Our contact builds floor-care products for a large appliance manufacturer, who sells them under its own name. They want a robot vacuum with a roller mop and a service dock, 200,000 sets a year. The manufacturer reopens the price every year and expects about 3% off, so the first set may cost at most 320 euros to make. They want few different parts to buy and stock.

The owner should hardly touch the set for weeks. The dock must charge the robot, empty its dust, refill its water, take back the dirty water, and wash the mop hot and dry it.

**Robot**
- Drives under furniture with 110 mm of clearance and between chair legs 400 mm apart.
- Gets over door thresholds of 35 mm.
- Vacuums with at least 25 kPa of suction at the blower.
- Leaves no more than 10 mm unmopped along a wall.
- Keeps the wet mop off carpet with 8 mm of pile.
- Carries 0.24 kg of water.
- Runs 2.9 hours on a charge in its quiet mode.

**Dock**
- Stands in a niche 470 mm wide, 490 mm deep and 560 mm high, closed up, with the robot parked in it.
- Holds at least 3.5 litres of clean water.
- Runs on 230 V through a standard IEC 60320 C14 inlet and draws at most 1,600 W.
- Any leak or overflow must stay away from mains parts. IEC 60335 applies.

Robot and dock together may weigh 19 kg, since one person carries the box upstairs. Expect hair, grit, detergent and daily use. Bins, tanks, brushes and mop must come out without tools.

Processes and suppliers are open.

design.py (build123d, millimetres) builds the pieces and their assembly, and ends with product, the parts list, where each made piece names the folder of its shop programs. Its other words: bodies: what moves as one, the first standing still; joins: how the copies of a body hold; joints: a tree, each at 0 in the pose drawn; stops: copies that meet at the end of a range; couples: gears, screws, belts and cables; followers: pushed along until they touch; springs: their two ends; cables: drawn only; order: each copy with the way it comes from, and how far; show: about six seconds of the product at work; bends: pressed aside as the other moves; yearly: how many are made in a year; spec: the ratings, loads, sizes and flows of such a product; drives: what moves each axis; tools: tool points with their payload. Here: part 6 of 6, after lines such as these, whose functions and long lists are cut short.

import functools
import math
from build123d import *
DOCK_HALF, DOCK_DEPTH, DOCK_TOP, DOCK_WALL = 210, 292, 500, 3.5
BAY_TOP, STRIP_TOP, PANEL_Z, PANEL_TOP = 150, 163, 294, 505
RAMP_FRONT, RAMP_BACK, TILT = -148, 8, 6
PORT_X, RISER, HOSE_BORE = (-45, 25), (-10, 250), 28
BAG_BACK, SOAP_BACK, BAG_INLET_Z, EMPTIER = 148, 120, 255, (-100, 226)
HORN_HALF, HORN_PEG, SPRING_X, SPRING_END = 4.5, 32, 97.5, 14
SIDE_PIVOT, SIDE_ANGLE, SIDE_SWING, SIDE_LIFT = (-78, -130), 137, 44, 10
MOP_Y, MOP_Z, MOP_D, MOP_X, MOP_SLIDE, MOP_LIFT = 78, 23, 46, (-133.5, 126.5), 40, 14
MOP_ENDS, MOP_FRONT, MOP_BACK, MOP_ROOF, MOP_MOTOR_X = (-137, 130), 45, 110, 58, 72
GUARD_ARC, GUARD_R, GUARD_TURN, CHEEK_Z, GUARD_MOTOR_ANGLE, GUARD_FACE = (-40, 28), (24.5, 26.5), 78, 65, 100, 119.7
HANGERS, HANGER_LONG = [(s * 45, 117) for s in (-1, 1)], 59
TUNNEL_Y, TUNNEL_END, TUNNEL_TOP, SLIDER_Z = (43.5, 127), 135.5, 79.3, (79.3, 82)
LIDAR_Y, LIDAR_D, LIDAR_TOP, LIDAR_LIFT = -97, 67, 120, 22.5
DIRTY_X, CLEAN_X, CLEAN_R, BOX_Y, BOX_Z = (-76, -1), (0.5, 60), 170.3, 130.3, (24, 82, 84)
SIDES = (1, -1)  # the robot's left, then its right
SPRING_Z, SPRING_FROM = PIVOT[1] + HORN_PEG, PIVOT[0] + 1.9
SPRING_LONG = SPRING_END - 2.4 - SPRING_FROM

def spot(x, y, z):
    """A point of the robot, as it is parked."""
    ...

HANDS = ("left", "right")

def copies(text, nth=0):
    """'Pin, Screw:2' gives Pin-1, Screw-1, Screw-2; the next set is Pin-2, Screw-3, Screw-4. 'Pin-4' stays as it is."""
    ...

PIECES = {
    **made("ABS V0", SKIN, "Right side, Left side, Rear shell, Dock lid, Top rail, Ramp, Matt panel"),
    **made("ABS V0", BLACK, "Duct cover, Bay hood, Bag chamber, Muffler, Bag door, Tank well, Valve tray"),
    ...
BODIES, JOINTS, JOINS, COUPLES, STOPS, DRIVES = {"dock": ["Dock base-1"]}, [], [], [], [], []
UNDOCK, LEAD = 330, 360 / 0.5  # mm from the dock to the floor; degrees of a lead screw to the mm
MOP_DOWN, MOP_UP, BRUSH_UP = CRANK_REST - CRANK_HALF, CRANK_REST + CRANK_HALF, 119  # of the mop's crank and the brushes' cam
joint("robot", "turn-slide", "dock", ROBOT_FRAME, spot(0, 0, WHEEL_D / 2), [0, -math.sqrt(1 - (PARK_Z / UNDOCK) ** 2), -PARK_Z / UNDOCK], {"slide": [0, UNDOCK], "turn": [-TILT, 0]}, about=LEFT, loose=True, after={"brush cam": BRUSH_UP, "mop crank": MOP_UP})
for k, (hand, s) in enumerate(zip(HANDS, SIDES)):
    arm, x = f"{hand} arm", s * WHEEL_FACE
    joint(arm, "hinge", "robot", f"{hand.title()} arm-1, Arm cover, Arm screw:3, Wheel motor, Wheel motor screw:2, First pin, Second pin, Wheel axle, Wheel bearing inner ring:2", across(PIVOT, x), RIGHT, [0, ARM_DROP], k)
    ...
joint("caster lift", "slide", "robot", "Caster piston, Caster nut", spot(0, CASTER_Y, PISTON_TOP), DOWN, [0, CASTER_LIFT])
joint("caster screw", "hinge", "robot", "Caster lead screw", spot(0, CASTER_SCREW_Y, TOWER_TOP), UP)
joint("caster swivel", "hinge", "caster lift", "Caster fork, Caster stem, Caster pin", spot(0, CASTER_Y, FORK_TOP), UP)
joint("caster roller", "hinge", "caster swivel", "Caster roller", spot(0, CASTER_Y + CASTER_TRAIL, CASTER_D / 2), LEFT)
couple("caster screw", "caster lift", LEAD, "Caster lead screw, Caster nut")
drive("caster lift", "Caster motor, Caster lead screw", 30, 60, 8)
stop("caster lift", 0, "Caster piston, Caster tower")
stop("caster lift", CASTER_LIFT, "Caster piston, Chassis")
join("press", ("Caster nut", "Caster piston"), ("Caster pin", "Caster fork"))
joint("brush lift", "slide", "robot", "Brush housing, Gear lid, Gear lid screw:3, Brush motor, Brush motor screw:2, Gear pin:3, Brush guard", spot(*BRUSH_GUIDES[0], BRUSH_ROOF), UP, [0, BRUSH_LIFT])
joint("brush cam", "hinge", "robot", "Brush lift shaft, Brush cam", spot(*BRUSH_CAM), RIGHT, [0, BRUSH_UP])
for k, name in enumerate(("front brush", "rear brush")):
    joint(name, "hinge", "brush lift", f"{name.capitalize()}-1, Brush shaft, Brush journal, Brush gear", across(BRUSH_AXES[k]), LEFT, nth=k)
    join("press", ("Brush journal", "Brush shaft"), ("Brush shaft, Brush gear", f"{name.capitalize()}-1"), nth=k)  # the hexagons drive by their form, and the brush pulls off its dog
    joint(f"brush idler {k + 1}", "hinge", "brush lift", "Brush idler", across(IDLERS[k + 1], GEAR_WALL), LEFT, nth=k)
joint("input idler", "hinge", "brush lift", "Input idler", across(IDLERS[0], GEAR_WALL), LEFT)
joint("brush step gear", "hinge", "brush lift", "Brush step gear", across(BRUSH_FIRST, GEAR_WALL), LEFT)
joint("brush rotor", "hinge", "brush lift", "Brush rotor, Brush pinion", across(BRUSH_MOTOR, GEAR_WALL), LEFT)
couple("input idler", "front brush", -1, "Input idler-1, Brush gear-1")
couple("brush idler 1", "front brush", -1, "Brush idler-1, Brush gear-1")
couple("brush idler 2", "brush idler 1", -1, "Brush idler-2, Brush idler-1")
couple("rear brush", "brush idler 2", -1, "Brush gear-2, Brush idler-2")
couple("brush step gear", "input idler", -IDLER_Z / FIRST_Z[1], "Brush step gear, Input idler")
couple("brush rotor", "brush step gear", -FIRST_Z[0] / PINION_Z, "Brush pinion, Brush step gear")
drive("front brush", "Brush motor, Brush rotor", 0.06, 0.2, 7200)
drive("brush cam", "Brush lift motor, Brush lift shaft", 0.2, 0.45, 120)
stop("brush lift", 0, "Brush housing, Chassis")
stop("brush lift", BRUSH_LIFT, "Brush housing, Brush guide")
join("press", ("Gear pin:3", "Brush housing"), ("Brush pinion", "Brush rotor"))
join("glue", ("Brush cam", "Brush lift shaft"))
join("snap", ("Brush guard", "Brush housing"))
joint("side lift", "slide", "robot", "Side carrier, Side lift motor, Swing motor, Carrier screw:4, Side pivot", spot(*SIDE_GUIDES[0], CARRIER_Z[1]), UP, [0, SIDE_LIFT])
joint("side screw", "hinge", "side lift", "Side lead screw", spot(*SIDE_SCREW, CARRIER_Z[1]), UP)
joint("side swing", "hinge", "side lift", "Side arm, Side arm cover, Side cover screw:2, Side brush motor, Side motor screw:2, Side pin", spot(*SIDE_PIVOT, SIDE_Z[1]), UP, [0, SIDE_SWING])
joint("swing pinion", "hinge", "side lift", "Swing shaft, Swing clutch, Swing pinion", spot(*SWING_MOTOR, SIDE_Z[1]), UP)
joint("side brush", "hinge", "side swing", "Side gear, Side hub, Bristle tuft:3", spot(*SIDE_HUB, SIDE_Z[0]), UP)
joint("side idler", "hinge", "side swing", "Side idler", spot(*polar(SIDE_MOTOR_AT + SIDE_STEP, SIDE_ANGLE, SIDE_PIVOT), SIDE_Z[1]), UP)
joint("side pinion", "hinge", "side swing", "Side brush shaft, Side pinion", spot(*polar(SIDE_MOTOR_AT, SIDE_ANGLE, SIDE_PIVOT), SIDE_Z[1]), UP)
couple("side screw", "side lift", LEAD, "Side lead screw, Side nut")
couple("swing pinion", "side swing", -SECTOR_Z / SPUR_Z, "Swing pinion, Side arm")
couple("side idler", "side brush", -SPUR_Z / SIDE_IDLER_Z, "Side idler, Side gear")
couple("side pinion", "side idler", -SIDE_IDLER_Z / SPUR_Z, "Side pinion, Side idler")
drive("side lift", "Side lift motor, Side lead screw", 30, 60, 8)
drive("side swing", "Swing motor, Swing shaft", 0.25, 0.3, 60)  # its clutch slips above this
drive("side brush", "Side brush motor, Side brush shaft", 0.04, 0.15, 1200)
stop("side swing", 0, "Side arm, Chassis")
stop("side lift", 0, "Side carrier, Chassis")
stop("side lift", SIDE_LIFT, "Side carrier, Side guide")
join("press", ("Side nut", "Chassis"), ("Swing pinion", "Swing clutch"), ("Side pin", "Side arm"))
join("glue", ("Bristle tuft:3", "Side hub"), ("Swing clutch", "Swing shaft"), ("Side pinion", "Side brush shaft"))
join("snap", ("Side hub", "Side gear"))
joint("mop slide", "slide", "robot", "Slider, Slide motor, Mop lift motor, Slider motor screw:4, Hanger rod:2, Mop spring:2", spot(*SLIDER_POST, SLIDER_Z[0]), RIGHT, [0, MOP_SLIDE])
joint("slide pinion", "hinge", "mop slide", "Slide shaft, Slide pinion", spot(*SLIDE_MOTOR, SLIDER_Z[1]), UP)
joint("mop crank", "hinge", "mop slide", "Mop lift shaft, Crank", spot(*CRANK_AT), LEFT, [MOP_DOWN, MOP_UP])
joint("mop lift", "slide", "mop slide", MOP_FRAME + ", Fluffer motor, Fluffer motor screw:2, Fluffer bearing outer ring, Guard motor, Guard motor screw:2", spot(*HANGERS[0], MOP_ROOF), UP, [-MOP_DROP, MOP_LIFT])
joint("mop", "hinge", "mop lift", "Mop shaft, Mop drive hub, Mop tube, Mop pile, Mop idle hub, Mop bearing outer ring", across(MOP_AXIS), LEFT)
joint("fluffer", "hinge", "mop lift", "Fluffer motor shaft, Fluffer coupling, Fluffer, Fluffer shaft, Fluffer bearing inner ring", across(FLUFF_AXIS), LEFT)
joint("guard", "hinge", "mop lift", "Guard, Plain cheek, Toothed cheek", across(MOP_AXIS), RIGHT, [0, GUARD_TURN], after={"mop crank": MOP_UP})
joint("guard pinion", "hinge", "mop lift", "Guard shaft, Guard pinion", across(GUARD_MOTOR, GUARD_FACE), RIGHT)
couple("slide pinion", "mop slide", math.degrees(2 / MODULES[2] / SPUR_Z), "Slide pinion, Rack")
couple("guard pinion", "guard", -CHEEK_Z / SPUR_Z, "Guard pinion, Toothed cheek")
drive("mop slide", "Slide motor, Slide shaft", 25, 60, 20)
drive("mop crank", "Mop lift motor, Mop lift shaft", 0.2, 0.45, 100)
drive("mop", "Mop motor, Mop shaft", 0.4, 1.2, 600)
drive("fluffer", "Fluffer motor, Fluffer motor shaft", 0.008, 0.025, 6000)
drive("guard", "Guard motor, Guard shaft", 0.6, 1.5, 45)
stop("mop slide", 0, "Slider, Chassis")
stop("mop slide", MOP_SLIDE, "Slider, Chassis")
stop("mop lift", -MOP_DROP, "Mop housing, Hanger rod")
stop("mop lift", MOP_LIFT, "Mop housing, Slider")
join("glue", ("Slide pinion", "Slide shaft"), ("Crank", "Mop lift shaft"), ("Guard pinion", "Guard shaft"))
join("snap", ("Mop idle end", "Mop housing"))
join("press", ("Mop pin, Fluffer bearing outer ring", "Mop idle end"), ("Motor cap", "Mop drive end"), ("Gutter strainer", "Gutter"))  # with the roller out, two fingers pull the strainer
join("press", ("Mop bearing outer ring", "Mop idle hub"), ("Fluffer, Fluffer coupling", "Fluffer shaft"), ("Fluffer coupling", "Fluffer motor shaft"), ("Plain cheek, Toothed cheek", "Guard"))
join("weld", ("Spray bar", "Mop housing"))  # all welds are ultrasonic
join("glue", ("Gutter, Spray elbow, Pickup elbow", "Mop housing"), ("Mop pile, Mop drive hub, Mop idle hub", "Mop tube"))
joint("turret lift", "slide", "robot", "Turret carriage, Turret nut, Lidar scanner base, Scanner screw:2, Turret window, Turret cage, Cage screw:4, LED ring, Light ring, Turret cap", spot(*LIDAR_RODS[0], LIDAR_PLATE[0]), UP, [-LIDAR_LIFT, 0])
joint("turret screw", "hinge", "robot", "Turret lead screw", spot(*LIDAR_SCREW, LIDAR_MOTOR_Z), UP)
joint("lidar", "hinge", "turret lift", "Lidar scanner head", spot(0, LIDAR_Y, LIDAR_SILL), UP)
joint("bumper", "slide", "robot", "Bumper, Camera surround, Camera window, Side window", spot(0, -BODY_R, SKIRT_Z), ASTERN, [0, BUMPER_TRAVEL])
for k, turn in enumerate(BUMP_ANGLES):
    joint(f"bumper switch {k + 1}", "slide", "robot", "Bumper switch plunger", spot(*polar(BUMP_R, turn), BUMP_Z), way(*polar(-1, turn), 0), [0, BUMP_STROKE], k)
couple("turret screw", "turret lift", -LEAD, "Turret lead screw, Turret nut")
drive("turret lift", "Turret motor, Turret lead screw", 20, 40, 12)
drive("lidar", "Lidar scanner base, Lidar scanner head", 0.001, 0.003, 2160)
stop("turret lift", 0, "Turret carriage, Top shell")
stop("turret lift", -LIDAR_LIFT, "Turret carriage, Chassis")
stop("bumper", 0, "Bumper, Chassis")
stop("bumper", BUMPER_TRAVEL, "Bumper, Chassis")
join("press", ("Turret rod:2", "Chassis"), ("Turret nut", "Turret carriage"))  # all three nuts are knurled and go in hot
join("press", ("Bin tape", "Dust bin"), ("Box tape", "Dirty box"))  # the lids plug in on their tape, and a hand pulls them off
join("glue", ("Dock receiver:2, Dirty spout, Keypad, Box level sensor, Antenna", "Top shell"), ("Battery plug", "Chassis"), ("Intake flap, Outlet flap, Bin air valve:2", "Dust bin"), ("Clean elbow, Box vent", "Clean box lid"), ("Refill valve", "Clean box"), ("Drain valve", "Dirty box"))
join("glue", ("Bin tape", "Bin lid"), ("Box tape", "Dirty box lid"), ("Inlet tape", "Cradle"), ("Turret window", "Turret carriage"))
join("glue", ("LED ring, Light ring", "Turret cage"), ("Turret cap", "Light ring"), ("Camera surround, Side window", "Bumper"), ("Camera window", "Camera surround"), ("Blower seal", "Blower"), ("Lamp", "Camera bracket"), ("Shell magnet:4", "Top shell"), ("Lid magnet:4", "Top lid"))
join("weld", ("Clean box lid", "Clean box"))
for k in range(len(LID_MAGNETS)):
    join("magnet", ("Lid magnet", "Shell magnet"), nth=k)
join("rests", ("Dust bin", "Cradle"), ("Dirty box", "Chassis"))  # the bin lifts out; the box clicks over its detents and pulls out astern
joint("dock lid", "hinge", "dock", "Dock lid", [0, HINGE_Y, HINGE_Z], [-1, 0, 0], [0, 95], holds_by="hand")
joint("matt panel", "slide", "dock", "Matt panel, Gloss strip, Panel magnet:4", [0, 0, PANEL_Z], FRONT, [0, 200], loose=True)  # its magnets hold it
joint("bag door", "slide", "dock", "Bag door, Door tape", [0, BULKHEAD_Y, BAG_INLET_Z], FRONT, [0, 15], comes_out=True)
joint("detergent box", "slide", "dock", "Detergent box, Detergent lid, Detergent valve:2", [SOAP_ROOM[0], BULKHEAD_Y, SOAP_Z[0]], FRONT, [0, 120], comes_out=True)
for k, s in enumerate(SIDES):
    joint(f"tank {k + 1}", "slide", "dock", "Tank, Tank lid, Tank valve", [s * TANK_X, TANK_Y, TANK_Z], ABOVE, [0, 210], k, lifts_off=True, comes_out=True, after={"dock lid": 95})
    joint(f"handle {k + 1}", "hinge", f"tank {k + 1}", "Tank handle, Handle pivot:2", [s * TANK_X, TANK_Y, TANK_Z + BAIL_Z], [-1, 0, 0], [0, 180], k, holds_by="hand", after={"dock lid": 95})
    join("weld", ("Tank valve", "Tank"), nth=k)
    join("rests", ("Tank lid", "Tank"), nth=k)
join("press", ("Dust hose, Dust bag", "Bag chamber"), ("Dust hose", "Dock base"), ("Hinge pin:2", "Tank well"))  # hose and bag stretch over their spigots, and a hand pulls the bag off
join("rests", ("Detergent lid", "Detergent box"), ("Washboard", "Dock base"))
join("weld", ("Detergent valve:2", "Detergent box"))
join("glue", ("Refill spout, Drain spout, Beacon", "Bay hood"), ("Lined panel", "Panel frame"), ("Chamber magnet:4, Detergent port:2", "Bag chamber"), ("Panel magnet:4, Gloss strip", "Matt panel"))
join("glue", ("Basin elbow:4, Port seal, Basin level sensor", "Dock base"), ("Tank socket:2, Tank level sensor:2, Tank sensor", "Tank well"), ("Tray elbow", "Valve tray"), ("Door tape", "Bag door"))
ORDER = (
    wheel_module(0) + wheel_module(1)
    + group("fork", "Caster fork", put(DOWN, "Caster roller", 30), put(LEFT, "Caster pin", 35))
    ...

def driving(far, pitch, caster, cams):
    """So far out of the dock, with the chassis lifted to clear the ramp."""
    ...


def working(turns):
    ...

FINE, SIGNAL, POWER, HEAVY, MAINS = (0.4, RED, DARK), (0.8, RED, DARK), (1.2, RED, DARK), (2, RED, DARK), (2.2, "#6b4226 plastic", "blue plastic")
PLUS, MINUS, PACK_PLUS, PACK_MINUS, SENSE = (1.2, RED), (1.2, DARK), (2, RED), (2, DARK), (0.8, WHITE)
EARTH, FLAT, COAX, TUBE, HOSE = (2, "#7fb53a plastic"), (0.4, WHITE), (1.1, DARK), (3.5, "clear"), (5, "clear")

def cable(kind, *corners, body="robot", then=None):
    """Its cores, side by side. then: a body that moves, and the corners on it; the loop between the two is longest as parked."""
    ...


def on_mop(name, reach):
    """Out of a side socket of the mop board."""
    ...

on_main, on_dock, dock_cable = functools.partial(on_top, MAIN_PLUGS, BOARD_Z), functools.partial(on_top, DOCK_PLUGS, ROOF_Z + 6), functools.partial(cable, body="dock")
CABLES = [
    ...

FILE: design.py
    *cable(SIGNAL, *on_main("speaker", 64.5), (100, -103, 53), (100, -103, 24)),  # speaker
    *cable(SIGNAL, *on_main("laser", 65.5), (-125, -92, 78), (-155, -42, 68), (-155, -42, 65)),  # side laser
    *cable(SIGNAL, *on_main("lamp", 78), (-12, -138, 68), (0, -150, 61.5), (0, -152, 61.5)),  # lamp
    *cable(COAX, (6, -66, 62.8), (6, -66, 68), (6, -50, 84), (6, -50, 89.5)),  # antenna
    *cable(SIGNAL, *on_mop("clean pump", 2.4), (75, 130, 72), (77, 133, 31), (69, 138.5, 29), (69, 138.5, 34)),  # clean pump
    *cable(SIGNAL, *on_mop("dirty pump", 4.9), (117, 117, 88), (100, 125, 81), (94, 141, 31), (85, 138, 30), (85, 138, 34)),  # dirty pump
    *cable(FLAT, *on_mop("keys", 1.2), (40, 132, 85), (11, 147, 88.9), (11, 150.2, 88.9)),  # keys
    # Robot: hoses
    *cable(TUBE, (50, 138, 86.3), (69, 135, 86.3), (69, 135, 70)),  # clean tank to pump
    *cable(TUBE, (69, 131.5, 66), (69, 121.5, 66), (83, 117, 78), (91, 104, 74), (84, 91, 75), (-33, 80, 74), (-24, 56, 74.5), (-15, 56, 74.5), then=("mop lift", (55, 56, 60.3), (63, 56, 60.3))),  # pump to spray bar
    *cable(TUBE, (89, 132.3, 66), (97.9, 119.5, 66), (79, 112, 75), (-36, 81, 74), (-27, 49.5, 74.5), (-15, 49.5, 74.5), then=("mop lift", (111, 51, 60.3), (119.5, 51, 60.3))),  # gutter to pump
    *cable(TUBE, (87, 135.1, 70), (87, 135.1, 79.5), (62, 129, 87), (-7, 138.5, 87.8), (-9, 138.5, 87.8)),  # pump to dirty box
    # Dock: leads
    *dock_cable(MAINS, (130, 272, 98), (130, 267, 98), (130, 250, 78), (130, 250, 74)),  # mains inlet
    *dock_cable(EARTH, (128.5, 272, 104), (128.5, 266, 104), (51, 235, 70), (29, 237, 10), (69, 137, 8), (69, 118.5, 8)),  # earth to the washboard heater
    *dock_cable(EARTH, (131.5, 272, 104), (131.5, 265, 104), (-8, 209, 389), (-14, 231, 426), (-20.5, 246, 437), (-29, 246, 437)),  # earth to the flow heater
    *dock_cable(MAINS, (72, 270, 74), (72, 270, 89), (48, 248, 71), (47, 245, 20), (69, 207.5, 13), (69, 123.8, 13)),  # washboard heater
    *dock_cable(MAINS, (82, 270, 74), (82, 270, 83.5), (5, 270, 92), (-90, 262, 93), (-90, 262, 84)),  # dryer
    *dock_cable(MAINS, (92, 270, 74), (92, 270, 80), (-60, 285, 193), (-60, 274, 203), (-100, 255.5, 226), (-100, 247.5, 226)),  # emptying blower
    *dock_cable(MAINS, (102, 270, 74), (102, 270, 88.5), (-7, 221, 398), (-9, 223, 417), (-24, 218, 437), (-29, 218, 437)),  # flow heater
    *dock_cable(POWER, *on_dock("supply", 172.5), (85, 240, 131), (85, 240, 74)),  # 20 V
    *dock_cable(POWER, *on_dock("relays", 167.5), (73, 240, 180), (73, 240, 74)),  # relay commands
    *dock_cable(POWER, *on_dock("beacon", 167.5), (16, 224, 164), (0, 238, 126), (0, 231, 126)),  # beacon
    *dock_cable(PLUS, *on_dock("contacts", 173), (30, 230, 163), (44, 230, 42), (56, 215, 38), (81.5, 181.5, 31.1), (89.8, 175.9, 31.1)),  # right dock contact
    *dock_cable(MINUS, *on_dock("contacts", 171), (19, 225, 157), (32, 231, 45), (9, 200, 39), (-81.5, 181.5, 31.1), (-89.8, 175.9, 31.1)),  # left dock contact
    *dock_cable(POWER, *on_dock("fill pump", 168), (70.3, 176.7, 172), (72.5, 174.5, 172)),  # fill pump
    *dock_cable(POWER, *on_dock("dosing pump", 166), (88.3, 190.7, 172), (104.5, 174.5, 172)),  # dosing pump
    *dock_cable(POWER, *on_dock("drain pump", 180.5), (116.3, 194.7, 172), (136.5, 174.5, 172)),  # drain pump
    *dock_cable(POWER, *on_dock("air pump", 163.5), (78, 216, 330), (90, 216, 404), (110, 205.5, 420), (110, 213, 420)),  # air pump
    *dock_cable(POWER, *on_dock("valve 1", 180), (14, 196, 275), (1, 215, 392), (3, 232, 420), (9, 232, 420)),  # valve 1
    *dock_cable(POWER, *on_dock("valve 2", 172), (69, 208, 350), (77, 218, 401), (77, 232, 420), (71, 232, 420)),  # valve 2
    *dock_cable(SIGNAL, *on_dock("basin level", 174), (30, 235, 165), (29, 244, 57), (25, 222, 41), (-20, 174, 29), (-20, 169.4, 29)),  # basin's level
    *dock_cable(SIGNAL, *on_dock("clean level", 178.5), (16, 192, 228), (60, 195.8, 308.5), (60, 195.8, 316.5)),  # clean tank's level
    *dock_cable(SIGNAL, *on_dock("dirty level", 183.5), (-39, 198, 333), (-46, 198, 372), (-60, 197.3, 450), (-60, 197.3, 456.5)),  # dirty tank's level
    *dock_cable(SIGNAL, *on_dock("dirty tank", 180.5), (-28, 195, 234), (-60, 203.5, 330), (-60, 199.9, 330)),  # dirty tank in place
    # Dock: hoses
    *dock_cable(HOSE, (94.5, 165, 289.5), (94.5, 190.5, 289.5), (89, 165, 221), (89, 165, 217)),  # clean tank to fill pump
    *dock_cable(HOSE, (139, 165, 217), (139, 165, 230.5), (-53.5, 162, 289.5), (-91.5, 162, 289.5)),  # drain pump to dirty tank
    *dock_cable(HOSE, (60, 147, 12.5), (60, 207, 12.5), (42, 244, 17), (49, 236, 89), (122, 218, 223), (153, 165, 241.5), (153, 165, 217)),  # basin to drain pump
    *dock_cable(HOSE, (-41, 232, 458), (-41, 232, 479), (-7, 213, 472), (-2, 219, 349), (40, 242, 15), (50, 154, 12.5), (50, 147, 12.5)),  # flow heater to basin
    *dock_cable(HOSE, (-42, 227, 69.7), (-42, 285, 69.7), (34, 251, 38), (36, 237, 14), (40, 150, 12.5), (40, 147, 12.5)),  # drain spout to basin
    *dock_cable(HOSE, (-34, 228, 383), (-34, 245.5, 383), (-34, 252, 187), (-62, 242, 85.5), (-62, 242, 12.5), (-62, 147, 12.5)),  # tray's leaks to basin
    *dock_cable(HOSE, (15, 239, 438), (15, 239, 456.5), (-149, 232, 479), (-149, 232, 458)),  # valve 1 to flow heater
    *dock_cable(HOSE, (75, 165, 217), (75, 165, 225), (82, 206, 303), (77, 213, 449), (29, 225, 460), (29, 225, 438)),  # fill pump to valve 1
    *dock_cable(HOSE, (15, 225, 438), (15, 225, 468.5), (51, 225, 481.5), (51, 225, 438)),  # valve 1 to valve 2
    *dock_cable(HOSE, (65, 239, 438), (65, 239, 456.5), (97, 260, 459), (94, 255, 426), (83, 221, 409), (79, 223, 375), (14, 258.5, 97.9), (14, 227, 97.9)),  # valve 2 to refill spout
    *dock_cable(HOSE, (108, 125.5, 176), (108, 149, 176), (75, 132, 227), (107, 165, 241.5), (107, 165, 217)),  # first detergent to dosing pump
    *dock_cable(HOSE, (140, 125.5, 176), (140, 149.5, 176), (82, 122, 247), (114, 157, 263.5), (114, 157, 217)),  # second detergent to dosing pump
    *dock_cable(HOSE, (121, 165, 217), (121, 165, 224.5), (108, 193, 277), (84, 213, 387), (99, 207, 464), (65, 225, 471), (65, 225, 438)),  # dosing pump to valve 2
    *dock_cable(HOSE, (109, 239, 442), (109, 239, 461.5), (29, 239, 454.5), (29, 239, 438)),  # air pump to valve 1
    *dock_cable(HOSE, (109, 225, 442), (109, 225, 460), (63, 231, 461), (51, 239, 446.5), (51, 239, 438)),  # air pump to valve 2
]

product = {
    "name": "Robot vacuum with roller mop and service dock",
    "yearly": 200000,
    "pieces": PIECES,
    "bodies": BODIES,
    "joins": JOINS,
    "joints": JOINTS,
    "stops": STOPS,
    "couples": COUPLES,
    "drives": DRIVES,
    "tools": [{"on": "Chassis-1", "at": spot(0, BOX_Y, BOX_Z[1]), "payload_kg": 0.24}],
    "followers": [
        *({"joint": f"{hand} arm", "between": [f"{hand.title()} arm-1", f"Lift cam-{k + 1}"], "toward": -1} for k, hand in enumerate(HANDS)),
        {"joint": "brush lift", "between": ["Brush housing-1", "Brush cam-1"], "toward": -1},
        {"joint": "mop lift", "between": ["Mop housing-1", "Crank-1"], "toward": -1},
        *({"joint": f"bumper switch {n}", "between": [f"Bumper switch plunger-{n}", "Bumper-1"], "toward": -1} for n in (1, 2)),
    ],
    "bends": [
        *(copies(pair) for pair in ("Bumper spring, Bumper", "Dock contact-1, Charging contact-1", "Dock contact-2, Charging contact-2")),
        *([tuft, "Chassis-1"] for tuft in copies("Bristle tuft:3")),
    ],
    "springs": [
        *({"copy": f"Wheel spring-{k + 1}", "from": [f"{hand} arm", spot(s * SPRING_X, SPRING_FROM, SPRING_Z)], "to": ["robot", spot(s * SPRING_X, SPRING_FROM + SPRING_LONG, SPRING_Z)]} for k, (hand, s) in enumerate(zip(HANDS, SIDES))),
        *({"copy": f"Mop spring-{k + 1}", "from": ["mop lift", spot(*c, MOP_ROOF)], "to": ["mop slide", spot(*c, SLIDER_Z[0])]} for k, c in enumerate(HANGERS)),
    ],
    "cables": CABLES,
    "order": ORDER,
    "show": [
        {"move": {"lidar": 180, "mop crank": MOP_UP, "brush cam": BRUSH_UP, "side lift": SIDE_LIFT}, "seconds": 0.7},
        {"move": driving(66, 0, 2.7, 50), "seconds": 0.5, "steady": True},
        {"move": {**driving(190, -4, 4.6, 110), "guard": GUARD_TURN}, "seconds": 0.8, "steady": True},
        {"move": {**driving(UNDOCK, -TILT, 0, 0), "guard": 0}, "seconds": 0.9, "steady": True},
        {"move": {"mop crank": MOP_DOWN, "brush cam": 0, "side lift": 0, "left leg": 7, "right leg": 7, "lidar": 1080}, "seconds": 0.7},
        {"move": {**working(1), "mop slide": MOP_SLIDE, "side swing": SIDE_SWING, "left leg": 0, "right leg": 0}, "seconds": 1.3, "steady": True},
        {"move": {**working(2), "turret lift": -LIDAR_LIFT}, "seconds": 1.3, "steady": True},
    ],
    "spec": {
        "size": [2 * DOCK_HALF, DOCK_DEPTH - RAMP_FRONT, PANEL_TOP],
        "grams": 16900,
        "volts": 230,
        "watts": 1600,
        "run_hours": 2.9,
        "hot": {"Washboard heater-1": 100, "Flow heater-1": 100},
        "flows": [{"of": "air", "in": [RISER[0], 62, 12], "out": [RISER[0], BAG_BACK - 5, BAG_INLET_Z], "bore": 10}],  # the dock's dust duct
    },
}
